Hello,

We supply prosthetists' workshops from a catalogue. We need a body-powered prosthetic elbow with forearm for adults with an above-elbow amputation who wear a battery-driven hand. One model must serve left and right arms. We expect to sell 1,500 a year, at a cost to us of no more than €700 each.

The elbow should bend from within 5° of straight to at least 130°. The forearm should turn at least 90° each way under the upper arm, with a drag that the fitter can set. From a shoulder harness the wearer locks the elbow at any angle, frees it with no more than 15 N on the cord, and can also leave it swinging free. Locked, it must hold 230 N at the wrist end, pushed either way. It should help to lift the forearm and a 0.5 kg hand. The wearer adjusts that help with the other hand, without tools.

The wrist end should lie 270 to 340 mm from the elbow's axis, and the seat of our socket ring no more than 35 mm above it. To pass a sleeve, nothing may be wider than 90 mm. The target mass is 685 g without the hand.

Our 70 mm lamination ring has an M63 x 1.5 internal thread. The hand's wrist ring needs a 50 mm bore, with two opposite 2 mm holes 6.5 mm from the end. The socket holds a 7.4 V battery and two electrodes, and the hand draws 1 A. Their leads must run inside the arm. Our charger has a DC barrel plug, which must be reachable while the arm is worn.

The arm is worn all day, in sweat and light rain. Wearers lean it on tables, where it shouldn't slide.

We assemble in house. Around us are foundries, moulders, sheet-metal and machine shops, gear cutters, grinders, spring makers, composite laminators, rubber firms, platers and electronics assemblers.

The designer's answer:

**Holding 70 N m, letting go at 15 N**

The lock decides the rest, so I start there. I set the wrist end 305 mm from the axis, near the middle of the range, and 230 N there makes 230 × 0.305 = 70 N m, in either direction. At 340 mm it would be 78 N m. Against that, the harness gives 15 N, on an arm that must fit inside an elbow: even on a 24 mm lever that is only 0.36 N m.

A toothed lock is small and strong, but it has steps. Even 60 teeth give 6°, or 32 mm at the wrist, and the customer wants any angle. A drum brake has no steps. On a 25 mm drum, though, it needs 70,000 / 12.5 = 5,600 N of friction, which at 0.3 means about 19 kN of clamping. No harness lifts that off.

A spring wound on a drum tightens itself under load and opens when its free end is pushed a few degrees. It holds one way only, so each direction needs its own. Two springs of 2.5 x 0.9 mm wire, on 22 mm drums, block extension with 35 N m each. One of 4.2 x 0.9 mm, on a 25 mm drum between them, blocks flexion with all 70 N m. At the mean coil radius the wires see 35,000 / 12.23 / 2.23 and 70,000 / 14.57 / 3.76, both about 1,280 MPa. That suits spring steel hardened to a strength of about 1,800 MPa. With 14.2 and 12.7 turns on the drums, in traction grease with a friction of 0.10, I estimate that they hold 87 N m each and 125 N m. Rated load needs a friction of just over 0.09, so the grease is part of the design and has to be tested.

All three drums are one stainless 420 axle, hardened and ground, that turns with the forearm. The outer springs grip two splined hubs fixed in the ball. The middle one is hooked into a lock plate, whose foot bears on the ball's deck about 25 mm from the axis: 70,000 / 25.3 = 2,770 N. The axle takes the reaction, and the plate sits off centre, so one bush sees about 1,900 N. On 14 x 8.25 mm of journal that is 16 MPa, which a bought PTFE-lined bush carries: its kind takes about 250 MPa at rest.

The cord turns a release ring. Two screws on it push the outer springs' tangs, and a ramp and rocker reverse the motion for the third. The elbow is free at 24° of ring. A full pull to 36° drops a leaf into a heart-shaped cam, which keeps the lock open at 29° until the next pull. I estimate 10 N of cord at release and up to 13 N at the latch. A telescope with a preloaded spring gives way from about 14 N, over 3 mm, and softens a tug.

For left and right arms the ball has a cord hole on each side. One gets an eyelet, the other a plug. Inside, the telescope fits on either end of its axle.

**A lift that fades when the arm hangs**

At a right angle, a 0.5 kg hand and the forearm ask for about 2.2 N m. With the arm straight they ask for almost nothing. A spring on a round pulley does the opposite, because it is tightest when the arm is straight. At a fixed ratio of 1.6 the top setting would give 1.3 × 1.6 = 2.1 N m there, and the arm would hang bent at about 50°.

So a band runs from the ball over a roller to an eccentric cam. A second cam drives the arbor of a spiral spring by a belt. The gearing is about 0.35 straight and 2.4 at 90°, which I estimate gives 0.2 to 0.5 N m straight and 0.9 to 2.5 N m at 90°. The strip is 22 x 0.6 mm and about 530 mm long, so its rate is 206,000 × 0.396 / 530 = 154 N mm per radian, or 2.7 N mm a degree. Wound to 485° it gives 1.3 N m.

The wearer sets it by turning the spring's drum through a worm and a 48-tooth wheel. The lead angle is 4.1°, so the setting stays. A 27 mm finger wheel sits in a dish at the back of the forearm and needs about 0.1 N m, or 7 N at its rim. The range of 250° takes 33 turns: slow, but it needs no tool.

**The socket end and the leads**

The thread itself could be the turning joint, but then the arm would screw itself up and down and could come off. I let the customer's ring lock onto a threaded collar, and the collar turns on a spigot of the ball. A 4 mm aluminium ring laps the collar's flange by 3 mm. A lug ends the turn at 100° each way. A slotted eccentric presses a polyurethane shoe against the collar. I estimate 0.8 to 5.9 N m of drag, against the 2.2 N m of a forearm held out sideways.

Battery and electrodes plug into a small board inside the collar. Two flat four-way circuits run from it past the elbow and carry 0.5 A each. Full flexion winds up about 25 mm of each, so each hangs in a loop that can give 37 mm. Beside the straps they would lie bare, so a round TPU cover on each strap closes over them. It leaves 3.8 mm for their 3.5 mm of width, and the joint is 79 mm wide over the two. A second board in the forearm joins them to three wrist leads and to the charging socket, which sits in the forearm's side.

**What €700 and 685 g ask of the pieces**

Ball housing, cap and collar could be milled from aluminium. But the housing has pockets and holes on every side, so each one would need many set-ups. At 1,500 a year, moulds with slides pay for themselves, so cap and collar are PA6-GF30. The housing can't be. Ribs and webs lead the load from the deck to the hubs, but I still estimate a local peak of 90 MPa, and I allow that plastic 60 under a lasting load. So the housing is cast in aluminium A356-T6, which yields at about 165 MPa, from waxes that such a mould makes. A casting can't hold the collar's 0.15 mm of play on the spigot, or the 0.05 mm round the cap's lip, so spigot, rim and close-fitting holes are machined. Its splined seats and the slots for the springs' hooks are spark-eroded to size, and it is anodised. At 75 g it weighs twice as much as in plastic, and it costs more.

The forearm is a PA6-GF30 shell as well: its strap seats reach an estimated 52 MPa, which would leave PC-ABS, with a yield of 55, almost nothing in hand. The hollow is drafted along a line that leans 7° forward, because the back curves in at the elbow. The wrist is bored after moulding to hold its 50 mm. Two hardened stainless straps are moulded in, and the plastic itself forms four rivets in each. That saves fasteners and keeps the sides slim. Acetal serves where pieces slide: cams, roller, release ring. Screws, inserts, bushes, ball bearings and connectors are bought. Sweat settles the metals of the pieces I have made: stainless, brass or anodised aluminium, with the spring steel blackened under grease in the lock and zinc-flake coated in the cartridge.

**Putting it together, and getting back in**

The lock is built on the bench and dropped into the housing from below. The hubs go in from the sides with retaining compound, and the axle keeps them in line while it sets. Then the three release screws are set. Collar, ring and cap close the ball. The counterbalance is a cartridge that slides into the forearm and is held by two screws.

The ball goes between the straps, and a splined shaft slides through strap, axle and strap. Retaining compound fills its 0.04 mm of play. One M3 screw a side keeps it in, so for service the ball lifts out whole once the band is unclamped, the flat circuits are unplugged and the shaft is pushed out. A cover is then glued to each strap, over its screw and flat circuit, and for service it is peeled off first. The rubber pad goes on last. It covers the upper cartridge screw and must be peeled back to reach it.

**Against the brief**

- Flexion 3.5° to 145°: met. Turn of 100° each way: met.
- Drag that the fitter can set: met in layout; its range is to be tested.
- Lock at any angle, and free swing: met in layout.
- 15 N on the cord: 13 N estimated, to be tested.
- 230 N both ways: missed toward flexion, and to be tested toward extension. The flexion spring's hook is highly stressed, at an estimated 1,600 MPa inside its bend. That leaves too little in hand, so the spring needs one more turn on the lock plate, to take pull off its hook. The springs already fill the axle, so the joint must grow by the wire's 0.9 mm, and the stresses in hook, housing and shell have to be worked out again.
- Help with lifting: to be tested. With the 0.5 kg hand the arm should hang at about 10°. Setting without tools: met.
- Wrist end at 305 mm, ring seat at 30 mm: met. Width: met, 80 mm from the charging socket to the cover opposite.
- 685 g: missed. I estimate about 850 g; the steel in the lock is the price of 70 N m, and the cast housing and the PA6 shell add 60 g to it. The longer flexion spring will add a little more. A question for the customer: is the total acceptable?
- Charger: its socket is within reach on the forearm's side, but has a 1.3 mm pin in a 4 mm bore and feeds a contact rated at 1 A. The customer has to tell us the plug's size and the charger's current.
- Lamination ring, wrist ring: met in layout. A PA6 shell swells in sweat, though, so the fit of its 50 mm bore is to be tested damp.
- 7.4 V and 1 A: not shown. The boards' small sockets are rated at 1 A a contact, without reserve, and the plug board's 1.1 A resetting fuse may hold less than 1 A at 40 °C. The supply needs doubled contacts and a fuse chosen for that heat. Their warmth is to be tested.
- Leads inside the arm: met in layout, with the two covers over the flat circuits at the joint. Their press-in connector must be made to order. The circuits roll at a radius of about 3.5 mm, and how many bends they last has to be worked out and tested.
- Left and right: met in layout, by the two cord holes and the two places for the telescope.
- Sweat and light rain: not met yet. The elbow has no seal, so the boards need a coating, the charging socket a cap and the worm stainless bearings, none of which the model has yet. With them it is to be tested.
- Grip on tables: to be tested; the pad is studded EPDM.
- €700 at 1,500 a year: not costed, and the cast ball housing adds to it. Quotes for all pieces have to come in before release. A moulded shell and casing, moulded-in straps, laser-cut flat pieces and bought bearings keep the cost down.

**Not yet an arm to lean on**

The model that follows doesn't have the longer flexion spring yet. That holds up its release, since a wearer who leans on the locked arm could fall.

design.py (build123d, millimetres) builds the pieces and their assembly, and ends with product, the parts list, where each made piece names the folder of its shop programs. Its other words: bodies: what moves as one, the first standing still; joins: how the copies of a body hold; joints: a tree, each at 0 in the pose drawn; holds_by: the pair that keeps a setting, or hand, or load; stops: copies that meet at the end of a range; couples: gears, screws, belts and cables; followers: pushed along until they touch; springs: their two ends; cables: drawn only; order: each copy with the way it comes from, and how far; show: about six seconds of the product at work; stands: false if it is held, hung or bolted down; mounted: what a wall, door or bench holds; slack: loose by nature, but captive; bends: pressed aside as the other moves; part_of: the larger machine; in_place: wound, tied or threaded where it sits; yearly: how many are made in a year; spec: the ratings, loads, sizes and flows of such a product; lead: screwed in along its way; tools: tool points with their payload. Part 1 of 4:

FILE: design.py
"""Body-powered prosthetic elbow with forearm: stepless wrap-spring lock, spring counterbalance and through-wiring."""
import functools
import math
from bisect import bisect
from itertools import accumulate

from build123d import *


# ---- Axes. x points to the front of the elbow, y runs along its axis, the wrist end is at z = 0.
ELBOW_X, ELBOW_Z = 8, 305
PREFLEXION = 7
STRAP_LEAN = 3.5  # also the least flexion, where the ball's rib meets the shell
FULL_FLEXION = 145  # where a 70 mm socket meets the lip of the cut-out
HUMERAL_SWING = 100  # to each side
RELEASE_SWING, RELEASE_PICKUP, RELEASE_OPEN, RELEASE_LATCHED = 36, 20, 24, 29  # full pull, screws on the tangs, slip-stop, latched free
SMALL_CLEAR, SMALL_PILOT = 2.4, 1.8  # holes for the 2.2 tapping screws
M3_CLEAR, M3_CORE, M3_CSK, M3_HEAD = 3.4, 2.5, 6.9, 6.72  # for ISO 10642 M3
M4_CLEAR, M4_CSK, M4_HEAD = 4.5, 9.2, 8.96  # for ISO 10642 M4
DRAFT = 0.6
TAPER = math.tan(math.radians(DRAFT))

# ---- Forearm shell. Rows: z, back, front, half width, x of the widest line, fullness behind and in front (2 is an ellipse).
SHELL_ROWS = [
    (0, -27, 27, 27, 0, 2, 2),
    (80, -27, 27, 27, 0, 2, 2),
    (105, -27.4, 27.5, 28, 0, 2, 2),
    (120, -28.7, 28.1, 29.4, 0, 2, 2),
    (135, -30.9, 28.8, 31.2, -1, 2.05, 2.05),
    (150, -33.1, 29.5, 33.1, -1.5, 2.1, 2.1),
    (180, -36.9, 31, 36.2, -2, 2.2, 2.2),
    (205, -38.5, 32.3, 37.5, -1.5, 2.22, 2.3),
    (220, -38.8, 33.3, 38.2, -0.5, 2.22, 2.45),
    (232, -38.8, 34.4, 38.6, 1, 2.22, 2.8),
    (250, -38.2, 36, 38.6, 2.5, 2.22, 3.1),
    (272, -36.8, 38, 38.6, 4.5, 2.22, 3.3),
    (286, -35.2, 39, 38.6, 6, 2.22, 3.4),
    (297, -32.6, 39.5, 38.3, 7, 2.15, 3.4),
    (308, -27.8, 40, 37.2, 8, 2, 3.4),
]
LOFT_STEP = 11
CORE_SLANT = 7  # the back curves in at the elbow, so the hollow is drafted along a line that leans forward
ROOM_ROWS = [  # the back and sides of the hollow, which widen toward the elbow
    (0, -24.2, 0, 22, -7.6, 2, 2.15),
    (76, -24.6, 10.6, 24.3, -0.7, 2, 2.5),
    (110, -25.2, 15.5, 25.9, 0.5, 2.05, 2.7),
    (150, -30.5, 21.3, 30.5, -1.1, 2.2, 2.55),
    (180, -34.1, 25.7, 33.5, -2.4, 2.3, 2.45),
    (205, -36.1, 29.3, 34.7, -1, 2.05, 2.45),
    (232, -34.2, 33.4, 36.1, 3.3, 2, 2.3),
    (260, -31.4, 39, 36.3, 5.7, 2, 2.5),
    (286, -28.7, 43.2, 36.4, 7.1, 2, 2.75),
    (310, -26.1, 44.3, 36.6, 9.5, 2, 2.75),
]
FRONT_ROOM_ROWS = [  # its front, which widens toward the wrist
    (0, -24.7, 24.7, 24.7, 0, 2, 2),
    (76, -3.8, 24.1, 23, 4.6, 2.25, 2),
    (120, 3.2, 25.1, 21.8, 10.9, 2.4, 2),
    (165, 9.6, 27.9, 20.5, 17.9, 2.55, 2.05),
    (232, 20, 31.2, 18.9, 25, 2.7, 2.15),
]
POCKET_AT, POCKET_EDGE, POCKET_WALL = (-40, 228), [(12, 0), (23, 12), (27.5, 27), (26, 55), (18, 66)], 3  # cores out the thick back: x, z; y and height
WRIST_BORE, WRIST_BORE_DEPTH = 50, 76  # takes the 50 mm wrist ring
WRIST_HOLE, WRIST_HOLE_Z = 2, 6.5
RIM_DROP, STEP_DROP = 1, 17  # rim and strap step below the axis, along the strap
NOTCH_R, STEP_X, RIM_CORNER = 16.3, -3.6, 2.5
CUTOUT_EDGE = [(19.4, 273), (22.8, 252), (26, 231), (28.2, 218.5), (33.2, 203)]  # x, z down from the strap step
CUTOUT_FRONT = 9.3  # ahead of the strap's middle line
CUTOUT_LIP = [(27.5, 240), (23, 226), (16, 216.5), (8, 211.5), (0, 210.3)]  # y, z of the blunted lip
LAND_LOW_X, LAND_WHEEL_X, LAND_HIGH_X = -30.2, -32.3, -34  # flats for the cartridge
LANDS = [(LAND_LOW_X, 135), (LAND_LOW_X, 159), (LAND_WHEEL_X, 162), (LAND_WHEEL_X, 213.5), (-37, 219), (-37, 240),
         (LAND_HIGH_X, 253), (LAND_HIGH_X, 263), (-37, 266), (-45, 266), (-45, 135)]
WHEEL_Z, WINDOW_D = 197, 28
DISH_X, DISH_FLOOR_D, DISH_RIM_D, DISH_DEPTH = -34.3, 30, 42, 5
CARTRIDGE_SCREWS = [(154, LAND_LOW_X, -33.3), (258, LAND_HIGH_X, -37.5)]  # z, land, top of the head
PILOT_Y, PILOT_HOLE, PILOT_L = 6.5, 2.5, 2  # two pegs of the cartridge enter the upper land
PIP_AT, PIP_D, PIP_H, PIP_DIMPLE = (5, 266), 2, 0.3, 0.9
SOCKET_AT, SOCKET_TURN, SOCKET_WALL, SOCKET_L = (-13.3, 36.4, 256), 19, 5.5, 10  # nut seat, turn toward the back, wall under it, depth
SOCKET_HOLE = 8.2
SHELL_GATE = (-35.9, 0, 281)  # on the heel, under the pad

# ---- Pad
PAD_SHEET_T, PAD_STUD_H, PAD_STUD_R = 1.6, 0.4, 1.65  # a stud's radius is taken to the corners of its sunk foot
PAD_STUD_COLUMNS, PAD_STUD_ROWS = 32, 148  # staggered, counted over the forearm's whole back
PAD_EDGE = [(-27, 302), (-23, 295), (-20, 286.5), (-18.7, 272), (-19.5, 257), (-21, 240), (-23.5, 215), (-25.3, 190), (-26.5, 175), (-29, 165), (-32.5, 158.5)]
PAD_TOP, PAD_BOTTOM = (-35, 304), (-38, 155.5)
PAD_HOLE_Z, PAD_HOLE_W, PAD_HOLE_H = 192, 35, 45
PAD_RECESS_D, PAD_RECESS_DEPTH = 5, 0.6  # in its underside, over the vestige of the shell's gate

# ---- Straps, pivot shaft and axle
STRAP_W, STRAP_T, STRAP_L, STRAP_Y, STRAP_EDGE = 15, 2.5, 72, 34.8, 0.4  # length below the axis
STRAP_HOLE, STRAP_HOLE_DROP = 6, 11.5
STRAP_KEY_HOLE, STRAP_KEY_CSK, STRAP_KEY_DROPS = 6, 8.5, (23, 37, 51, 65)  # the shell's plastic forms a rivet in each
COVER_R, COVER_WALL, COVER_Z, COVER_WINDOW, COVER_PEG_L = 15.9, 1.2, (0.7, 3.5, 4.7), 25, 1.6  # rim, roof and top from the strap's inner face: 3.8 of room over the hub for a flex circuit
PIVOT_SCREW_L, WASHER_D, WASHER_T, WASHER_SEAT_D = 10, 10.5, 0.7, 10.6
WASHER_CONE = (7.6, 1.7)  # diameter and height under the flange: it takes the whole of the screw's head, and ends in a land
# The pivot shaft's spline slides in with 0.04 of play on its flanks, which a releasable retaining compound fills; hardening in air moves it by 0.01.
# 35 N m a side put 250 MPa on the teeth in a strap, and 320 MPa of shear into the waist
PIVOT_M, PIVOT_Z, PIVOT_PLAY, PIVOT_BORE, PIVOT_WAIST_D, PIVOT_LANDS, PIVOT_RAMP = 0.4, 24, 0.04, 8.8, 8.4, (4, 34), 2
PIVOT_OD, PIVOT_END = PIVOT_M * (PIVOT_Z + 2), STRAP_Y + STRAP_T - WASHER_T - 0.1
PIVOT_TAP_DEPTH, PIVOT_DRILL_DEPTH, PIVOT_END_CSK = 10.5, 13, 7.8
DRUM_D, DRUM_HALF, FLEXION_DRUM_D, FLEXION_DRUM_Y, AXLE_BORE, AXLE_WEB_HALF = 22, 23.25, 25, (-9.3, 2.9), 15.75, 3.5
BUSH_BORE, BUSH_OD, BUSH_L = 14, 16, 10

# ---- Ball; its own z runs up the upper arm from the elbow axis
BALL_R, SHOULDER_D, SHOULDER_Z, SEAM_Z, DECK_Z, FRONT_FLAT_X = 33.5, 70, 16.5, -4, 12.5, 33
PARTING_LINE = (0.5, 0.1)  # width and height of the seam that runs up each side
BALL_ROOM_R, CAP_ROOM_R, DECK_FILLET = 31.1, 31.3, 2.5
CHEEK = [(14.2, 25.8), (21, 22.4)]  # the locked load pulls on the deck's front, and passes through the cheeks to the hubs
BOSS_WEB, BOSS_WEB_FILLET = [(10.5, 28.4), (13.6, 27.8), (13.6, 25.8)], 0.5  # ties each cheek to its boss across the cap's seam, clear of the wrap spring
DECK_RIB_X, DECK_RIB_Y, DECK_RIB_T, DECK_RIB_Z = 17, (10.5, 25.5), 2.6, -2
COIL_ROOM_R, VAULT_R, VAULT_HALF, VAULT_WALL, VAULT_TOP = 14.1, 18.2, 9.7, 2, 19.65  # the deck arches over the lock
LIP_R, LIP_H = 32.1, 2
BOSS_R, BOSS_Y, BOSS_INNER_Y, BOSS_EDGE = 15.7, 34.3, 28.5, 1.6
RIB_R, RIB_SHIFT, RIB_T = 31, 4.8, 2
SPLINE_M, SPLINE_Z, SPLINE_SHIFT, SPLINE_SEAT_Y, SPLINE_PLAY, SPLINE_LEAD = 0.6, 40, 0.5, 29.5, 0.06, 0.6  # retaining compound fills the play
SPLINE_OD = SPLINE_M * (SPLINE_Z + 2 + 2 * SPLINE_SHIFT)
HUB_FACE_Y, HUB_LAND_D, HUB_LAND_Y = 34.1, 20.4, 34.5  # the strap keeps the hub in by its land, which runs 0.3 clear of it
HUB_END_Y, JOURNAL_D, HUB_BORE, HUB_RECESS = 14, 13.97, 11.2, (18.5, 27.2)  # the journal runs in the axle's bush
BARREL_Y, BARREL_D, BARREL_LEAD, BARREL_PASS = 23.4, 22.05, (21.8, 0.5), 22.5
CONNECTOR_ANGLE, CONNECTOR_R, CONNECTOR_SIZE = 139.5, 13.8, (1.7, 4.6, 5.5)  # radial, across, long
SPIGOT_R, SPIGOT_WALL, SPIGOT_Z = 23, 2.2, 22.2
RING_SCREW_R, RING_SCREW_ANGLES, RING_BOSS_D, RING_SCREW_HOLE = 19.5, (-52, -18, 18, 52, 130, 230), 9, 4.3
RING_PEG_D, RING_PEG_BOSS, NUT_FLATS, NUT_T, NUT_SEAT_Z = 4, 6.6, 7, 3.2, 14.9  # the nuts lie under the deck
FLEX_SLOT_AT, FLEX_SLOT = (-16.8, 6.6), (9, 2.2)  # for a flex circuit
ACCESS_SLOT = (3.4, 2.4)  # across its end, for the key that sets a wrap spring's adjuster
STOP_Z, STOP_X, STOP_T = 8.5, (16.4, 20.4), 1.6  # ribs that end the release ring's swing
ECCENTRIC_Z, ECCENTRIC_HEAD, ECCENTRIC_FACE, ECCENTRIC_SEAT, ECCENTRIC_END = 8.5, 14, -34.1, -32, -22.4
ECCENTRIC_SHANK, ECCENTRIC_CAM, ECCENTRIC_FLATS, ECCENTRIC_THROW, ECCENTRIC_BOSS, COIN_SLOT = 9, 6.5, 12, 0.4, 16.4, (2, 1.2)
# The shoe's plate rests on one of the eccentric's flats, which is its detent. The shoe is squeezed by 0.15 to 0.95 mm, 40 to 300 N, and then fills
# 80 % of its pocket at most. On the dry collar that is 0.8 to 5.9 N m of friction, and 3 N m as set, against the 2.2 N m of a forearm held sideways
SHOE_X, SHOE, SHOE_PLATE = -27.1, (4.5, 10.5, 4.5), (5, 14, 1)
COLUMN_X, COLUMN_D, COLUMN_Z, CAP_SCREW_BORE, CAP_FLOOR = -26.9, 6.4, -8, 6, 2
CLAMP_W, CLAMP_SEAT_X, CLAMP_Z, CLAMP_R, CLAMP_SCREW_Z = 14, 30.9, (7.2, 19.5), 34.7, 12.5
CLAMP_RELIEF, CLAMP_BITE, CLAMP_LEAD = 1.2, 0.25, 1  # off the collar; ribs into the band; radius that the band bends round
CORD_D, CORD_Y, CORD_Z, CORD_HOLE = 2, 11, 12.5, 4.6
PLUG_HEAD, PLUG_SEAT_X, PLUG_L, EYELET_BORE = (5.6, 1.1), 31.3, 3.2, (2.4, -1.2)  # the bore's narrowest place
EYELET_FLAT_X = 2.45  # a flat on its head keeps the gate's vestige off the counterbore

# ---- Collar and what it turns on
# The 70 mm lamination ring screws on until its inner flange seats on the top face, above the band clamp; its locking screw keys into the gap.
TOP_Z, NECK_D, NECK_Z, COLLAR_BORE = 30, 62.6, 20, 56.4
FLANGE_Z, FLANGE_FILLET, FLANGE_RELIEF = 22, 1.2, 0.4  # the fillet is sunk below the ring's seat; about 50 MPa at the rated load
THREAD_D, THREAD_PITCH, THREAD_CREST_R, THREAD_ROOT_R, THREAD_TURNS, THREAD_Z = 63, 1.5, 31.42, 30.6, 6, 20.3  # M63 x 1.5 6g; a 6H ring's bore is 61.38 or more
GAP_HALF, GAP_R, GAP_RIBS = 20, 30, (24.3, 27.2)  # the interruption at the back; its ribs rise no higher than the thread's root, so the ring passes over them
GAP_W, GAP_RAMP = 22.5, (32.2, 21.2)  # its floor flares out at the foot, below the ring: radius there, and height of the start
LUG_HALF, LUG_R, LUG_Z = 8, 26.45, 28.5
RING_T, RING_R, RING_STOP_R, RING_BORE = 4, 26.2, 27.8, 28.4
RING_SLOT_L = 4.6  # one peg locates the ring in a round hole, and the other clocks it in a slot
PLUG_BOARD_D, PLUG_BOARD_Z, BOARD_T, PEG_D, PEGS = 28.6, 19.8, 1, 2, [(8.4, -8.4), (8.4, 8.4)]
HOOD_D, HOOD_WALL, HOOD_H, HOOD_TAB, HOOD_NOTCH = 28, 1.3, 4.2, (7, 35), (18, 1.6)  # flush with the sockets, so the plugs stand 2 mm proud
TOP_SOCKETS = [(9, 0, 2, -90), (3.4, 6.4, 3, -90), (3.4, -6.4, 3, -90)]  # x, y, ways, turn: battery and two electrodes, JST SH
TOP_FLEX_SOCKETS = [(-1.6, 5.9, 4, -90), (-1.6, -5.9, 4, -90)]  # for 1 mm flex circuits, open to the back

# ---- Lock: two wrap springs against extension and one against flexion, their release ring, its pull-pull latch and the cord's telescope
# It is laid out for 70 N m both ways, with 1280 MPa in the wires. Toward flexion it isn't fit for that yet: the spring's hook sees 1600 MPa, and needs one more turn on the lock plate. A wrap spring has 14.2 turns 0.04 tight on its drum (32 N mm).
# The flexion spring has 12.7 turns 0.055 tight (148 N mm). They run in a traction grease with a friction of 0.1 or more.
# Four turns on each barrel take most of the pull off the hooks. Each spring is matched to its drum within 0.005.
# Tangs and hooks stand where they lie once the springs are on drums and barrels; a spring is wound 14 degrees further, which it loses in going on.
# Each tang has its own adjuster screw, which takes up 6 degrees either way. It is set on the finished lock: the bar's to touch at RELEASE_PICKUP, the rocker's at 9 degrees.
# Latched, the wrap springs' tangs are turned 9 degrees and the flexion spring's 6, so that all coils stand 0.04 clear of their drums. At rest each tang
# is 9 degrees or more off its screw, as far as the rated load winds it up. The cord takes 10 N at slip-stop, and up to 13 N on the ramp and at the latch.
WRAP_WIRE, WRAP_CORNER, WRAP_PITCH, WRAP_COILS, WRAP_TIGHT, WRAP_START_Y = (2.5, 0.9), 0.15, 0.94, 18, 0.04, 9.95
WRAP_TANG, WRAP_HOOK = (4, 55, 6.9), (8, 1.6, 3.5)  # bend, its angle and length; leg, bend and length
FLEXION_WIRE, FLEXION_PITCH, FLEXION_TURNS, FLEXION_TIGHT, FLEXION_START_Y, FLEXION_ANGLE = (4.2, 0.9), 0.92, 17.3, 0.055, -8.8, 220
FLEXION_TANG, FLEXION_HOOK = (7.5, 1.4, 3.7), (0, 1, 1.3)  # leg, bend and length
ADJUSTER_D, ADJUSTER_L = 3, 8  # ISO 4026 with a nylon patch, which keeps the setting
# The plate's foot bears on 44 mm2 of its seat, with 62 MPa at the rated load.
PLATE_Y, PLATE_BARREL, PLATE_BORE, PLATE_R, PLATE_SLOT, PLATE_RECESS = (3.05, 6.75, 9.25), (25.04, 0.3), 22.04, 14, 1.5, (5, 1.4)
PLATE_GROOVE = 4.5  # takes the flexion spring's last turn; its floor follows the coil's lead, so the arm stays thick
PLATE_SEAT_X, PLATE_SEAT_Y, PLATE_SEAT_Z, PLATE_ARM, PLATE_FOOT_R, PLATE_FOOT_Y = 22.15, (-3.5, 9.7), 8.8, [(7, -11.5), (28.4, 4)], 22.55, 2
SEAT_CORE_AT, SEAT_CORE_D, SEAT_CORE_Z = (25.7, 5.5), 3.2, 11.4  # cores out that seat from above
PLATE_HEEL, PLATE_LOBE, PLATE_EAR, PLATE_SPOKE = -15.5, (16.9, 100), 2.7, 280  # the hook's lobe: radius and angle; the angle at which the ear's spoke leaves
ROCKER_R, ROCKER_ANGLE, ROCKER_SWING, ROCKER_HUB, ROCKER_ARM, ROCKER_WEB, ROCKER_Y = 26, 251, 34, 5.2, 4.4, 3.2, (-11.3, -9.5, -0.8, 6.65)
ROCKER_NOSE_D, ROCKER_NOSE_AT, ROCKER_BORE, ROCKER_PIN_D, ROCKER_PIN_HOLE, ROCKER_PIN_HEAD = 5, (20.7, 236.5), 3.1, 3.03, 3, (4, 0.8)
ROCKER_TURN, ROCKER_TIP, ROCKER_SCREW_Y, ROCKER_BLOCK = 189, (-6.7, -5.2), -12.3, (5.2, 4)  # the screw's tip from the pin, across and along a frame so turned
# The ramp starts straight and flat, so that it would take a friction of 0.4 to jam the rocker, and bends into its dwell before slip-stop.
RAMP, DWELL_END, RAMP_Y = [(17.7, 238.6), (20.6, 223), (22, 216.5), (22.6, 209.5)], 192, -5  # radius and angle
RAMP_POCKET_R, RAMP_POCKET_W, RAMP_POCKET_SPAN = 19.4, 2.9, (199, 206, 213)
SLEEVE_BORE, SLEEVE_D, SLEEVE_Y, WEB_T, WEB_R, WEB_SPAN = 33.65, 35.7, (-8, 6.55), 2.5, 28, (-94, -22)
BAR_ANGLE, BAR_R, BAR_FACE, BAR_HALF, BAR_SCREW_R = 161, 22.1, 2, 12.6, 19.5
CORD_AXLE_R, CORD_AXLE_ANGLE, CORD_AXLE_D, CORD_AXLE_HALF, CORD_BOSS, CORD_ARM = 24, -78, 3, 16.9, (6, 9.4), 4.6
CORD_AXLE_HOLE, CORD_AXLE_GROOVE = 2.95, (1.9, 0.6)  # DIN 6799 1.9
FOLLOWER_AT, HEART_H = (21, -11.7), 2.3
# Ring angle and inward deflection of the leaf. It latches and lets go with the leaf's tab up to 0.7 off its place, and resets at 12 degrees,
# where the return spring still draws 2 N of cord. Latched, the tab bears 8 N, or 240 MPa.
HEART = [(13, -2.1), (13, -1.5), (16, 0.6), (20, 2.5), (24, 3.7), (28.5, 4.4), (28.5, 3.8), (27.1, 3.3), (27.1, 1.6), (30, 1.7), (30, 1.35), (28.5, 0.8), (27, 0.5), (20, -0.7)]
HEART_FENCE = [(31.4, 2.2), (31.4, 2.7), (35, 3.2), (43, 3.2), (43, 2.2)]
LEAF_T, LEAF_Y, LEAF_W, LEAF_TAB, LEAF_ROOT, LEAF_BEND = 0.3, -4.1, (1.8, 3.4), (2.5, 1), 0.5, 1.2
LEAF_SEAT_Z, LEAF_SCREW_X, LEAF_FOOT, LEAF_RIB = 9.5, 25.2, 4.8, 0.9
# Inside its hooks the return spring is 23.5 long when free, 27 at rest and 39 at full pull: 1.3 to 3.7 N, with 760 MPa at most in a hook.
STUD_R, STUD_ANGLE, STUD_D, STUD_RIB = 23, 205.5, 3, 2.2
RETURN_X, RETURN_Y, RETURN_TOP, RETURN_D, RETURN_WIRE, RETURN_COILS, RETURN_FREE = -22, 15.5, 15.5, 5, 0.5, 30, 23.5
TELESCOPE_Y, TELESCOPE_D, TELESCOPE_BORE, TELESCOPE_EYE, TELESCOPE_TAIL, TELESCOPE_L, TELESCOPE_WALL, TELESCOPE_EXIT = 12.5, 6, 4.8, 3.6, 2.9, 19, 1.5, 2.2
NIPPLE_HEAD, NIPPLE_SHANK, OVERTRAVEL = (4.6, 3), 3, 3
RELIEF_D, RELIEF_WIRE, RELIEF_FREE = 4.6, 0.7, 17  # it gives way from 14 N on

# The spiral spring gives 2.7 N mm a degree and is wound 235 to 485 degrees with the arm straight, 990 MPa at most. The cams gear it by 0.35 there,
# by 2.4 at a right angle, where it lifts 0.9 to 2.5 N m, and by 1.4 at full flexion. The forearm with a 0.5 kg hand asks 2.2 N m and hangs at about 10 degrees.
ROLLER_AT, CAM_AT, DRUM_AT = (-22, 277.5), (-8, 231), (-7.5, 172.2)
PIN_D, PIN_L, PIN_KNURL, PIN_BORE, HUB_HALF = 4, 40, 3, 4.15, 16.7
CASING_Y, CASING_WALL, CASING_X = 17, 2.5, -24
CASING_PLATES = [(149.5, 157.4), (187, 206), (253, 263)]
CASING_SIDE = [(-27, 280), (-27, 273), (CASING_X, 266), (CASING_X, CASING_PLATES[0][0]), (-17, CASING_PLATES[0][0]), (0, 167), (0, 177), (-5, 188), (-5, 217), (-1, 226), (-1, 236),
               (-6, 255), (-7.5, 270)]
NOSE_Z = (15.5, 6)  # the stretch of the ball's side that stops on the casing
GUSSET_T, CASING_BOSS_D, WORM_BOSS_D, WORM_BOSS_X = 2.8, 7.5, 13, (-28.5, -18.5)
SERVICE_HOLE, SERVICE_AT = 2.5, (10, 179)  # radius and angle from the cam: a bent pin in it holds a spoke of the cam at full extension, while the band is off its clamp
ROLLER_D, ROLLER_W, ROLLER_HUB = 10, 12, 7.2
BAND_T, BAND_W, BELT_Y, BEAD_D = 0.8, 10, 13.5, 4.4  # the belt to the disc is 5 wide
BIG_CAM_R, BIG_CAM_THROW, BIG_CAM_ANGLE, BIG_CAM_ANCHOR = 20, 3.8, 20, 20
SMALL_CAM_R, SMALL_CAM_THROW, SMALL_CAM_ANGLE, SMALL_CAM_ANCHOR = 12.2, 8.7, 184, 275
CAM_SPOKE, BIG_CAM_SPOKES, SMALL_CAM_SPOKES = 1.4, (85, 175, 265), (135, 185)
CAM_WEB_Y, CAM_WALL, CAM_HUB, TRACK_END_Y, ANCHOR_SLOT = (6, 8), 1.8, 6.8, 16.2, 2.6
CAM_FLANGE, CAM_BOSS, CAM_FILLET, CAM_CORNER = 1, 7.6, 0.8, 1  # band and belt run clear of the fillets at the rims' roots
DISC_R, DISC_ANCHOR, DISC_Y, DISC_FLANGE_R, ARBOR_D, ARBOR_FILLET = 15.5, 335, (8.4, 10.1), 17.2, 10.6, 0.5
SPRING_DRUM_BORE, SPRING_DRUM_D, SPRING_DRUM_SEAT, SPRING_DRUM_MOUTH, SPRING_DRUM_FLOOR = 27, 32.4, 31.2, 7, 1.4
# The drum has a bearing on each side of the worm: its floor on the pin, and its lid on the disc's greased arbor, where 50 N cost 3 % of the spring's torque.
LID_D, LID_T, LID_BORE, LID_TIGHT = 34.4, 1.3, 10.8, 0.08  # the spring spreads the drum's slit wall into it, and the disc's flange, 0.1 away, keeps it on
LID_FILLET, LID_RELIEF, LID_EDGE = 0.65, 0.3, 2  # the fillet is sunk, to clear the spring's outer hook
DRUM_SWING, DRUM_LUG_R = 125, 22.5  # to each side, until the lug meets a cross plate
SPIRAL_T, SPIRAL_W, SPIRAL_Y, SPIRAL_R, SPIRAL_STEP, SPIRAL_HALVES, SPIRAL_WOUND = 0.6, 22, -4.15, 5.95, 0.4, 18, 360
SPIRAL_HOOKS, SPIRAL_TAIL, SPIRAL_RETURN, SPIRAL_SLOT = (1.2, 1.1), 2.2, 15, 1.2  # the outer hook turns right round a lip and runs back 15 degrees
# The worm's lead angle is 4.1 degrees, so it locks itself; on its two ball bearings it takes 0.1 N m at the top setting.
GEAR_M, WHEEL_TEETH, WHEEL_W, WORM_PITCH_D, GEAR_BACKLASH = 0.8, 48, 5, 11.2, 0.2
WORM_LEAD = math.pi * GEAR_M
LEAD_ANGLE = math.degrees(math.atan(GEAR_M / WORM_PITCH_D))
KEY_W, KEY_R = 3, 16.4
WORM_L, WORM_NECK_D, WORM_KNURL_D, WORM_END_X = 12, 5.5, 3.6, -34
WORM_CHAMFER = 1.2  # both ends, to below the root, so that the thread runs out without a feather
BEARING, BEARING_RINGS, BEARING_SHOULDER = (4, 9, 4), (5.6, 5.95), 7.6  # 684
FINGER_D, FINGER_X, FINGER_HUB = 27, (-35.8, -34.4, -32, -29.2, -28.55), 7.6  # crown, rim, back, end of the hub and of its nose
SCOOP_R, SCOOP_AT, SCOOP_DEPTH, SCOOP_TURN = 14, 10.8, 2.6, 45
ARM_BOARD_AT, ARM_BOARD, ARM_BOARD_CORNER, ARM_BOARD_HOLES, ARM_BOARD_Y = (-9, 229), (25, 44), 2, [(-9, -6), (-9, 18)], -23
ARM_FLEX_SOCKETS = [(5.9, -17, 4, 0), (-5.9, -17, 4, 0)]  # x, y, ways, turn: open toward the wrist
ARM_SOCKETS = [(9, -8, 2, 90), (9, 16, 2, 90), (9, 0, 3, 90), (9, 8, 3, 90)]  # JST SH, open toward the front cut-out, where a finger reaches them

# ---- Cord and leads: points along their ways
CORD_PATH = [(44.8, 0, 306), (44.4, 0, 270), (44.2, 0, 205), (43, 0, 186), (42.4, 0, 154), (41.2, 0, 114), (42, 0, 101), (44.6, 0, 96.5), (46.8, 0, 102), (45, 1, 126),
             (43.8, 2, 156), (44, 2, 190), (43.2, 0, 198.5), (43.4, -2, 193), (45.6, -1, 185.5), (44.4, 1.5, 182.5), (44.6, -1.5, 185), (46.6, -1, 182), (46.9, -1, 177)]  # y from the cord's hole
FLEX_T, FLEX_W = 0.3, 3.5  # four ways at 0.8 pitch; only the tail that a board's 1 mm socket takes is 5 wide
FLEX_INSIDE = [(-5.8, 5.9, 21.6), (-13, 5.4, 21.5), (-16.3, 5, 19.8), (FLEX_SLOT_AT[0], 5, 15), (-17, 6.5, 12), (-17.6, 11, 11.7), (-17.4, 17, 11.3), (-15, 22, 9.8), (-12, 25, 9.3), (-10.9, 28.8, 9.3)]
FLEX_JOINT = [(-10.5, 34, 9), (-11, 35.2, 6), (-11.3, 35.3, 0)]
FLEX_DOWN = [(-2.2, 35.3, 296), (-2.3, 33.8, 290), (-2.5, 33, 280), (-3, 33, 235)]
# Full flexion winds up to 25 mm of flex circuit round the strap's head. Each hangs in a rolling loop that can give 37
FLEX_LOOP = [(-3, 32.8, 205), (-3, 32, 186), (-3, 28.5, 182), (-3, 25, 186), (-3, 24.8, 200)]
FLEX_ACROSS = [(-2, 24, 208), (4, 23, 212), (13, 19, 208), (18, 7, 200), (17, -8, 194), (6, -21, 190), (-10, -24, 192), (-14.9, -24.8, 199)]
CHARGE_RUN = [(-5, 23.5, 250), (6, 24, 232), (17, 17, 206), (21, 0, 199), (18, -18, 208), (14, -27, 232), (12.5, -26, 242)]
WRIST_RUNS = [[(12, -25.5, 216), (10, -24, 195), (2, -24, 160), (0, 4, 110)], [(13, -26, 224), (12, -22, 195), (-2, -25, 170), (-8, -14, 130)],
              [(14, -25, 232), (14, -20, 195), (6, -23, 170), (8, -14, 130)]]
WRIST_PLUGS = [(0, 8, 16), (-8, -8, 16), (8, -8, 16)]  # supply, then the two signals

UP = (Align.CENTER, Align.CENTER, Align.MIN)
DOWN = (Align.CENTER, Align.CENTER, Align.MAX)
FAR = 120


# ---------------------------------------------------------------- geometry helpers
def side(y):
    """The side view's plane at y: x to the front, z up, extruding toward -y."""
    return Plane((0, y, 0), x_dir=(1, 0, 0), z_dir=(0, -1, 0))


def polar(r, angle, about=(0, 0)):
    return (about[0] + r * math.cos(math.radians(angle)), about[1] + r * math.sin(math.radians(angle)))


def at(point, origin):
    return (point[0] + origin[0], point[1] + origin[1])


def swung(point, angle):
    return polar(math.hypot(*point), math.degrees(math.atan2(point[1], point[0])) + angle)


def on_elbow(point, lean):
    """x, z in the forearm of a point given in a frame that leans forward about the elbow axis."""
    x, z = swung(point, -lean)
    return (ELBOW_X + x, ELBOW_Z + z)


def outline(points, plane=Plane.XY):
    return plane * Face(Wire.make_polygon(points))


def sector(r, start, end):
    """A slice of a disc, anticlockwise from start to end."""
    a, m, b = (polar(r, t) for t in (start, (start + end) / 2, end))
    return Face(Wire([Edge.make_line((0, 0), a), Edge.make_three_point_arc(a, m, b), Edge.make_line(b, (0, 0))]))


def section(z, back, front, half, mid, n_back, n_front):
    """One cross-section of the forearm: two superelliptic halves that meet at the widest line."""
    edges = []
    for reach, power in ((back - mid, n_back), (front - mid, n_front)):
        turns = [k * math.pi / 400 for k in range(401)]
        fine = [Vector(mid + reach * (abs(math.sin(t)) ** (2 / power) if 0 < k < 400 else 0),
                       half * math.copysign(abs(math.cos(t)) ** (2 / power), math.cos(t)), z) for k, t in enumerate(turns)]
        run = [0, *accumulate((b - a).length for a, b in zip(fine, fine[1:]))]
        spots = [(bisect(run, s := run[-1] * k / 12) - 1, s) for k in range(1, 12)]
        points = [fine[0], *(fine[i] + (fine[i + 1] - fine[i]) * ((s - run[i]) / (run[i + 1] - run[i])) for i, s in spots), fine[-1]]
        ways = [Vector(math.copysign(run[-1] / 12, way * reach), 0, 0) for way in (1, -1)]
        edges.append(Edge.make_spline(points, ways, parameters=list(range(13)), scale=False))
    return Wire(edges)


def even(rows, step=LOFT_STEP):
    """Rows at even steps in z, on curves that pass through the given ones without overshoot."""
    rates = [[(v - u) / (b[0] - a[0]) for u, v in zip(a, b)] for a, b in zip(rows, rows[1:])]
    slopes = [rates[0], *([2 * p * q / (p + q) if p * q > 0 else 0 for p, q in zip(a, b)] for a, b in zip(rates, rates[1:])), rates[-1]]
    heights, count, out = [r[0] for r in rows], round((rows[-1][0] - rows[0][0]) / step), []
    for i in range(count + 1):
        z = heights[0] + (heights[-1] - heights[0]) * i / count
        k = min(bisect(heights, z), len(rows) - 1) - 1
        h = heights[k + 1] - heights[k]
        t = (z - heights[k]) / h
        out.append([(1 + 2 * t) * (1 - t) ** 2 * a + t * (1 - t) ** 2 * h * p + t * t * (3 - 2 * t) * b + t * t * (t - 1) * h * q
                    for a, b, p, q in zip(rows[k], rows[k + 1], slopes[k], slopes[k + 1])])
    return out


def sections(rows, grow):
    return [section(z, back - grow, front + grow, half + grow, *rest) for z, back, front, half, *rest in rows]


def flowing(rows, grow=0):
    return Solid.make_loft(sections(even(rows), grow))


def involute(module, teeth, shift=0, thinning=0, outside=None, root=None):
    """The outline of a 20 degree involute gear with a tooth on +x."""
    pitch, angle = module * teeth / 2, math.radians(20)
    base = pitch * math.cos(angle)
    tip, foot = outside or pitch + module * (1 + shift), root or pitch - module * (1.25 - shift)
    unrolled = lambda r: math.tan(a := math.acos(min(base / r, 1))) - a
    half = lambda r: math.degrees((module * (math.pi / 2 + 2 * shift * math.tan(angle)) - thinning) / 2 / pitch + unrolled(pitch) - unrolled(r))
    radii, step, edges = (foot, (foot + tip) / 2, tip), 360 / teeth, []
    for middle in (k * step for k in range(teeth)):
        rise, fall = [polar(r, middle - half(r)) for r in radii], [polar(r, middle + half(r)) for r in radii[::-1]]
        edges += [Edge.make_three_point_arc(*rise), Edge.make_three_point_arc(rise[-1], polar(tip, middle), fall[0]), Edge.make_three_point_arc(*fall),
                  Edge.make_three_point_arc(fall[-1], polar(foot, middle + step / 2), polar(foot, middle + step - half(foot)))]
    return Face(Wire(edges))


def taut(pulleys, offset=0):
    """The edges of a line drawn tight over pulleys (x, z, radius; negative for a clockwise wrap, 0 at the two ends), shifted to its right by offset."""
    runs = []
    for (x0, z0, r0), (x1, z1, r1) in zip(pulleys, pulleys[1:]):
        heading = math.degrees(math.atan2(z1 - z0, x1 - x0) - math.asin((r1 - r0) / math.hypot(x1 - x0, z1 - z0)))
        runs.append((heading, polar(r0 + offset, heading - 90, (x0, z0)), polar(r1 + offset, heading - 90, (x1, z1))))
    edges = [Edge.make_line(*runs[0][1:])]
    for (x, z, r), before, after in zip(pulleys[1:], runs, runs[1:]):
        wrap = math.copysign(((after[0] - before[0]) * math.copysign(1, r)) % 360, r)
        edges += [Edge.make_three_point_arc(before[2], polar(r + offset, before[0] - 90 + wrap / 2, (x, z)), after[1]), Edge.make_line(*after[1:])]
    return edges


def ribbon(left, right):
    """The face between two chains of edges that run side by side."""
    return Face(Wire([*left, Edge.make_line(left[-1] @ 1, right[-1] @ 1), *right, Edge.make_line(right[0] @ 0, left[0] @ 0)]))


def anchor(centre, r, angle, wrap):
    """Where a band turns from its pulley (radius r) into the slot at angle: the rounded corner, and the bead behind the rim.
    wrap is 1 if the band lies anticlockwise of the slot."""
    corner = 1
    along = math.sqrt((r + BAND_T / 2 - corner + 0.01) ** 2 - corner ** 2)
    x, z = swung((along, wrap * corner), angle)
    return (centre[0] + x, centre[1] + z, corner), polar(r - CAM_WALL - BEAD_D / 2 - 0.15, angle, centre)


# ---------------------------------------------------------------- forearm
STRAP_PLACES = [Location((ELBOW_X, way * STRAP_Y, ELBOW_Z), (0, STRAP_LEAN, 0)) * Rot(0, 0, 90 + 90 * way) * Rot(90, 0, 0) for way in (-1, 1)]
PILOT_PLANES = [Plane((LAND_HIGH_X, way * PILOT_Y, CARTRIDGE_SCREWS[1][0]), z_dir=(-1, 0, 0)) for way in (-1, 1)]
SOCKET_PLANE = Plane(SOCKET_AT, x_dir=(0, 0, 1), z_dir=(*polar(1, 90 + SOCKET_TURN), 0))


@functools.cache
def forearm_body():
    return flowing(SHELL_ROWS)


def off_lands(hollow):
    """A hollow, less the flats that the cartridge is screwed to."""
    return hollow - extrude(outline(LANDS, side(0)), amount=FAR / 2, both=True, mode=Mode.PRIVATE)


def forearm_room():
    """The main hollow, with flats for the straps."""
    def plan(z):
        wide = STRAP_Y + (z - on_elbow((0, -STRAP_L), STRAP_LEAN)[1]) * TAPER
        return outline([(-FAR, -wide), (FAR, -wide), (FAR, wide), (-FAR, wide)], Plane.XY.offset(z))

    with BuildPart() as room:
        loft([plan(-10), plan(320)], ruled=True)
        add(flowing(ROOM_ROWS), mode=Mode.INTERSECT)
    return off_lands(room.part)


def forearm_pocket():
    """Runs from the back wall to the middle of the forearm."""
    with BuildPart() as pocket:
        with BuildSketch(Plane((POCKET_AT[0], 0, POCKET_AT[1]), x_dir=(0, 1, 0), z_dir=(1, 0, -math.tan(math.radians(CORE_SLANT))))) as edge:
            Polygon(*POCKET_EDGE, *[(-y, up) for y, up in POCKET_EDGE[::-1]], align=None)
            fillet(edge.vertices(), 6)
        extrude(amount=-POCKET_AT[0], taper=-1)
        add(flowing(SHELL_ROWS, -POCKET_WALL), mode=Mode.INTERSECT)
    return off_lands(pocket.part)


@functools.cache
def forearm_opening():
    """All that is taken off the top and front of the shell: rim, notch round the boss, strap step and front cut-out."""
    lean = lambda u, w: on_elbow((u, w), STRAP_LEAN)
    elbow, step = (ELBOW_X, ELBOW_Z), lean(CUTOUT_FRONT, -STEP_DROP)
    notch_top = lean(-math.sqrt(NOTCH_R ** 2 - RIM_DROP ** 2), -RIM_DROP)
    notch_end = (STEP_X, ELBOW_Z - math.sqrt(NOTCH_R ** 2 - (ELBOW_X - STEP_X) ** 2))
    foot = (STEP_X + 0.2, step[1] + (step[0] - STEP_X - 0.2) * math.tan(math.radians(STRAP_LEAN)))
    with BuildPart() as opening:
        with BuildSketch(side(0)) as sketch:
            with BuildLine():
                Polyline(CUTOUT_EDGE[-1], (FAR / 2, CUTOUT_EDGE[-1][1]), (FAR / 2, 3 * FAR), (lean(-FAR / 2, -RIM_DROP)[0], 3 * FAR), lean(-FAR / 2, -RIM_DROP), notch_top)
                ThreePointArc(notch_top, polar(NOTCH_R, 205, elbow), notch_end)
                Polyline(notch_end, foot, step)
                Spline(step, *CUTOUT_EDGE)
            make_face()
            fillet(sketch.vertices().sort_by_distance((*notch_top, 0))[0], RIM_CORNER)
            fillet([sketch.vertices().sort_by_distance((*p, 0))[0] for p in (foot, step)], 0.8)
        extrude(amount=FAR / 2, both=True)
        with BuildSketch(Plane.YZ.offset(CUTOUT_EDGE[0][0])):
            with BuildLine():
                lip = Spline(*CUTOUT_LIP, *[(-y, z) for y, z in CUTOUT_LIP[-2::-1]])
                Line(lip @ 1, lip @ 0)
            make_face()
        extrude(amount=20)
    return opening.part


def wheel_dish():
    """The recess and window of the finger wheel."""
    with BuildPart() as dish:
        with BuildSketch(Plane.XY.offset(WHEEL_Z)):
            Polygon((LAND_WHEEL_X, 0), (LAND_WHEEL_X, WINDOW_D / 2), (DISH_X, WINDOW_D / 2 + 0.3), (DISH_X, DISH_FLOOR_D / 2),
                    (DISH_X - DISH_DEPTH, DISH_RIM_D / 2), (-FAR / 2, DISH_RIM_D / 2), (-FAR / 2, 0), align=None)
        revolve(axis=Axis((0, 0, WHEEL_Z), (1, 0, 0)))
    return dish.part


def forearm_outside():
    """The solid forearm with the pip over the left strap."""
    with BuildPart() as outside:
        add(forearm_body())
        with Locations(side(-SHELL_ROWS[-4][3] + 1)), Locations(PIP_AT):
            Cone(PIP_D / 2 + 0.3, PIP_D / 2 - 0.1, 1 + PIP_H, align=UP)
            with Locations((0, 0, 1 + PIP_H)):
                Cone(PIP_DIMPLE / 4, PIP_DIMPLE / 2, PIP_H / 2, align=DOWN, mode=Mode.SUBTRACT)
    return outside.part


def make_forearm_shell():
    with BuildPart() as shell:
        add(forearm_outside())
        with BuildSketch(Plane.XZ):  # the wrist bore, with the drill's point
            Polygon((0, 0), (WRIST_BORE / 2, 0), (WRIST_BORE / 2, WRIST_BORE_DEPTH), (0, WRIST_BORE_DEPTH + 0.3 * WRIST_BORE), align=None)
        revolve(axis=Axis.Z, mode=Mode.SUBTRACT)
        for hollow in (forearm_opening(), forearm_room(), flowing(FRONT_ROOM_ROWS), forearm_pocket(), wheel_dish()):
            add(hollow, mode=Mode.SUBTRACT)
        with Locations(*STRAP_PLACES):
            add(make_side_strap(), mode=Mode.SUBTRACT)
        with Locations(side(0)), Locations((0, WRIST_HOLE_Z)):
            Cylinder(WRIST_HOLE / 2, FAR, mode=Mode.SUBTRACT)
        for z, _, head in CARTRIDGE_SCREWS:
            with Locations(Plane((head, 0, z), z_dir=(-1, 0, 0))):
                Cylinder(M3_CLEAR / 2, 12, mode=Mode.SUBTRACT)
                with Locations((0, 0, -M3_HEAD / 2)):
                    Cone(0, 6, 6, align=UP, mode=Mode.SUBTRACT)
        with Locations(*PILOT_PLANES):
            Cylinder(PILOT_HOLE / 2, 12, mode=Mode.SUBTRACT)
        with Locations(SOCKET_PLANE):
            Cylinder(SOCKET_HOLE / 2, 16, mode=Mode.SUBTRACT)
    return shell.part


def pad_side():
    """The pad's stretch of the side view."""
    with BuildSketch() as view:
        with BuildLine():
            Spline(PAD_TOP, *PAD_EDGE, PAD_BOTTOM)
            Polyline(PAD_BOTTOM, (-FAR / 2, PAD_BOTTOM[1] - 5), (-FAR / 2, PAD_TOP[1] + 5), PAD_TOP)
        make_face()
    return view.sketch.face()


def pad_surround():
    """All that lies outside the pad's edge."""
    with BuildPart() as surround:
        with BuildSketch(side(0)):
            with Locations((0, -10)):
                Rectangle(FAR, 3 * FAR, align=(Align.CENTER, Align.MIN))
            add(pad_side(), mode=Mode.SUBTRACT)
        extrude(amount=FAR / 2, both=True)
    return surround.part


def pad_recess():
    """Square to the shell's skin at its gate."""
    (x, z), floor = polar(1, 180 - CORE_SLANT), PAD_RECESS_D / 2
    with BuildPart() as recess, Locations(Plane(SHELL_GATE, z_dir=(x, 0, z)).offset(PAD_RECESS_DEPTH)):
        Cone(floor + 2 * PAD_RECESS_DEPTH, floor, 2 * PAD_RECESS_DEPTH, align=DOWN)
    return recess.part


def pad_stud():
    """A low pyramid, with its foot sunk into the sheet."""
    foot = [(*polar(PAD_STUD_R, angle), -PAD_STUD_H / 2) for angle in range(0, 360, 90)]
    return Solid(Shell([outline(foot), *(outline([foot[k], foot[k - 1], (0, 0, PAD_STUD_H)]) for k in range(4))]))


def pad_stud_places():
    """Staggered rows on the upper half of the forearm's back, clear of the pad's edge and hole."""
    view, back = pad_side(), flowing(SHELL_ROWS, PAD_SHEET_T).faces().sort_by(Axis.X)[0]
    on_pad = lambda p: view.is_inside((p.X, p.Z)) and math.hypot(p.Y / PAD_HOLE_W, (p.Z - PAD_HOLE_Z) / PAD_HOLE_H) > 0.5
    places = [back.location_at((column + (-1) ** row / 4) / PAD_STUD_COLUMNS, row / PAD_STUD_ROWS) for row in range(PAD_STUD_ROWS // 2, PAD_STUD_ROWS) for column in range(1, PAD_STUD_COLUMNS)]
    return [place for place in places if all(on_pad((place * Pos(*polar(PAD_STUD_R, angle))).position) for angle in range(0, 360, 90))]


def make_pad():
    ribs = sections(even(SHELL_ROWS, LOFT_STEP / 2), PAD_SHEET_T)
    with BuildPart() as pad:
        add([Solid.make_loft(ribs[k:k + 3]) for k in range(len(ribs) // 2, len(ribs) - 2, 2)])  # the sheet, belt by belt
        add(pad_surround(), mode=Mode.SUBTRACT)
        with BuildSketch(Plane.YZ), Locations((0, PAD_HOLE_Z)):
            Ellipse(PAD_HOLE_W / 2, PAD_HOLE_H / 2)
        extrude(amount=-FAR / 2, mode=Mode.SUBTRACT)
        add(forearm_body(), mode=Mode.SUBTRACT)
        add(pad_recess(), mode=Mode.SUBTRACT)
        with Locations(*pad_stud_places()):
            add(pad_stud())
    return pad.part


def pivot_hole():
    """The broached spline of the straps and the axle."""
    return involute(PIVOT_M, PIVOT_Z, thinning=-PIVOT_PLAY, outside=PIVOT_OD / 2 + PIVOT_PLAY, root=PIVOT_BORE / 2)

def strap_blank():
    with BuildPart() as strap:
        with BuildSketch() as plan:
            Circle(STRAP_W / 2)
            Rectangle(STRAP_W, STRAP_L, align=(Align.CENTER, Align.MAX))
            fillet(plan.vertices().group_by(Axis.Y)[0], 3)
            with Locations((0, -STRAP_HOLE_DROP)):
                Circle(STRAP_HOLE / 2, mode=Mode.SUBTRACT)
            with Locations(*[(0, -drop) for drop in STRAP_KEY_DROPS]):
                Circle(STRAP_KEY_HOLE / 2, mode=Mode.SUBTRACT)
        extrude(amount=STRAP_T)
    return strap.part


def make_side_strap():
    """A splined mandrel holds both straps in line while the shell is moulded round them."""
    with BuildPart() as strap:
        add(strap_blank())
        outside = strap.faces().sort_by(Axis.Z)[-1]
        chamfer([*outside.outer_wire().edges(), outside.inner_wires().sort_by(Axis.Y)[-1].edge()], STRAP_EDGE)
        with Locations(*[(0, -drop) for drop in STRAP_KEY_DROPS]):
            Cone(STRAP_KEY_CSK / 2, STRAP_KEY_HOLE / 2, (STRAP_KEY_CSK - STRAP_KEY_HOLE) / 2, align=UP, mode=Mode.SUBTRACT)
        with Locations((0, 0, STRAP_T)):
            Cylinder(WASHER_SEAT_D / 2, WASHER_T, align=DOWN, mode=Mode.SUBTRACT)
        extrude(pivot_hole(), STRAP_T, dir=(0, 0, 1), mode=Mode.SUBTRACT)
    return strap.part


def make_pivot_washer():
    """Its flange lies in the strap's counterbore and keeps the pivot shaft in; its cone reaches into the shaft's end, and seats the screw's head."""
    (cone, high), seat = WASHER_CONE, (M3_CSK - M3_CLEAR) / 2
    with BuildPart() as washer:
        with BuildSketch(Plane.XZ):
            Polygon((M3_CLEAR / 2, -high), (cone / 2 - high, -high), (cone / 2, 0), (WASHER_D / 2, 0), (WASHER_D / 2, WASHER_T), (M3_CSK / 2, WASHER_T),
                    (M3_CLEAR / 2, WASHER_T - seat), align=None)
        revolve(axis=Axis.Z)
    return washer.part


def make_strap_cover():
    """Closes over the flex circuit beside the strap's head. It is glued to the strap, with a peg in its hole, and is peeled off to reach the pivot screw."""
    (rim, roof, top), inside = COVER_Z, COVER_R - COVER_WALL
    with BuildPart() as cover:
        with BuildSketch(Plane.XZ):
            Polygon((0, roof), (inside - 0.03, roof), (inside, rim), (COVER_R, rim), (COVER_R - 0.04, top - 0.8), (COVER_R - 0.84, top), (0, top), align=None)
        revolve(axis=Axis.Z)
        with Locations((0, 0, STRAP_T)):  # room for the strap, and the circuit's way down into the shell
            Box(COVER_WINDOW, FAR, FAR, align=(Align.CENTER, Align.MAX, Align.MAX), mode=Mode.SUBTRACT)
        with BuildSketch(Plane.XY.offset(STRAP_T)):  # lies on the strap
            Circle(STRAP_W / 2)
            Rectangle(STRAP_W, COVER_R, align=(Align.CENTER, Align.MAX))
            Circle(inside + 0.5, mode=Mode.INTERSECT)
        extrude(amount=roof - STRAP_T + 0.2)
        with Locations((0, -STRAP_HOLE_DROP, STRAP_T)):
            Cylinder(STRAP_HOLE / 2 - 0.1, COVER_PEG_L, align=DOWN)
    return cover.part


def make_pivot_shaft():
    """Its three splines are hobbed in one pass, so they stand in line. It slides through strap, axle and strap."""
    end, tip, waist, thread, core = PIVOT_END, PIVOT_OD / 2, PIVOT_WAIST_D / 2, 3 / 2, M3_CORE / 2
    half = [(tip, PIVOT_LANDS[0]), (waist, PIVOT_LANDS[0] + PIVOT_RAMP), (waist, PIVOT_LANDS[1] - PIVOT_RAMP), (tip, PIVOT_LANDS[1]), (tip, end - 0.3), (tip - 0.3, end),
            (PIVOT_END_CSK / 2, end), (thread, end - PIVOT_END_CSK / 2 + thread), (thread, end - PIVOT_TAP_DEPTH), (core, end - PIVOT_TAP_DEPTH), (core, end - PIVOT_DRILL_DEPTH),
            (0, end - PIVOT_DRILL_DEPTH - 0.6 * core)]
    with BuildPart() as shaft:
        with BuildSketch():
            Polygon(*half, *[(r, -y) for r, y in half[::-1]], align=None)
        revolve(axis=Axis.Y)
        with BuildSketch(side(0)):
            Circle(PIVOT_OD)
            add(involute(PIVOT_M, PIVOT_Z, outside=tip + 0.05), mode=Mode.SUBTRACT)
        extrude(amount=end + 1, both=True, mode=Mode.SUBTRACT)
    return shaft.part


def make_axle():
    """The lock's three drums. It turns on the hubs' journals, and its web takes the pivot shaft."""
    drum, collar, seat = DRUM_D / 2, FLEXION_DRUM_D / 2, BUSH_OD / 2
    end = [(drum, DRUM_HALF - 0.15), (drum - 0.15, DRUM_HALF), (seat + 0.3, DRUM_HALF), (seat, DRUM_HALF - 0.8), (seat, DRUM_HALF - BUSH_L), (AXLE_BORE / 2, DRUM_HALF - BUSH_L),
           (AXLE_BORE / 2, AXLE_WEB_HALF), (PIVOT_OD / 2 + 0.3, AXLE_WEB_HALF), (PIVOT_BORE / 2 - 0.1, AXLE_WEB_HALF - 0.7)]
    with BuildPart() as axle:
        with BuildSketch():
            Polygon(*end, *[(r, -y) for r, y in end[::-1]], align=None)
            Polygon((drum, FLEXION_DRUM_Y[0]), (collar, FLEXION_DRUM_Y[0]), (collar, FLEXION_DRUM_Y[1] - 0.15), (collar - 0.15, FLEXION_DRUM_Y[1]), (drum, FLEXION_DRUM_Y[1]), align=None)
        revolve(axis=Axis.Y)
        extrude(side(0) * pivot_hole(), AXLE_WEB_HALF, both=True, mode=Mode.SUBTRACT)
    return axle.part


# ---------------------------------------------------------------- ball
RING_SCREWS = [polar(RING_SCREW_R, a) for a in RING_SCREW_ANGLES]
CONNECTOR_PLACES = [Location((0, way * (BOSS_Y - CONNECTOR_SIZE[2] / 2 - 0.1), 0), (90, 0, CONNECTOR_ANGLE)) * Pos(CONNECTOR_R, 0, 0) for way in (-1, 1)]
RING_PEGS = [(0, way * RING_SCREW_R) for way in (-1, 1)]
LEAF_SCREW = (LEAF_SCREW_X, LEAF_Y - LEAF_FOOT / 2)
TANG_ANGLE = BAR_ANGLE + RELEASE_PICKUP + 90 - WRAP_TANG[1]  # where it leaves the coil
WRAP_TURNS = WRAP_COILS + (90 - TANG_ANGLE) % 360 / 360  # the hook's leg leaves at the top
WRAP_END_Y = WRAP_START_Y + WRAP_TURNS * WRAP_PITCH
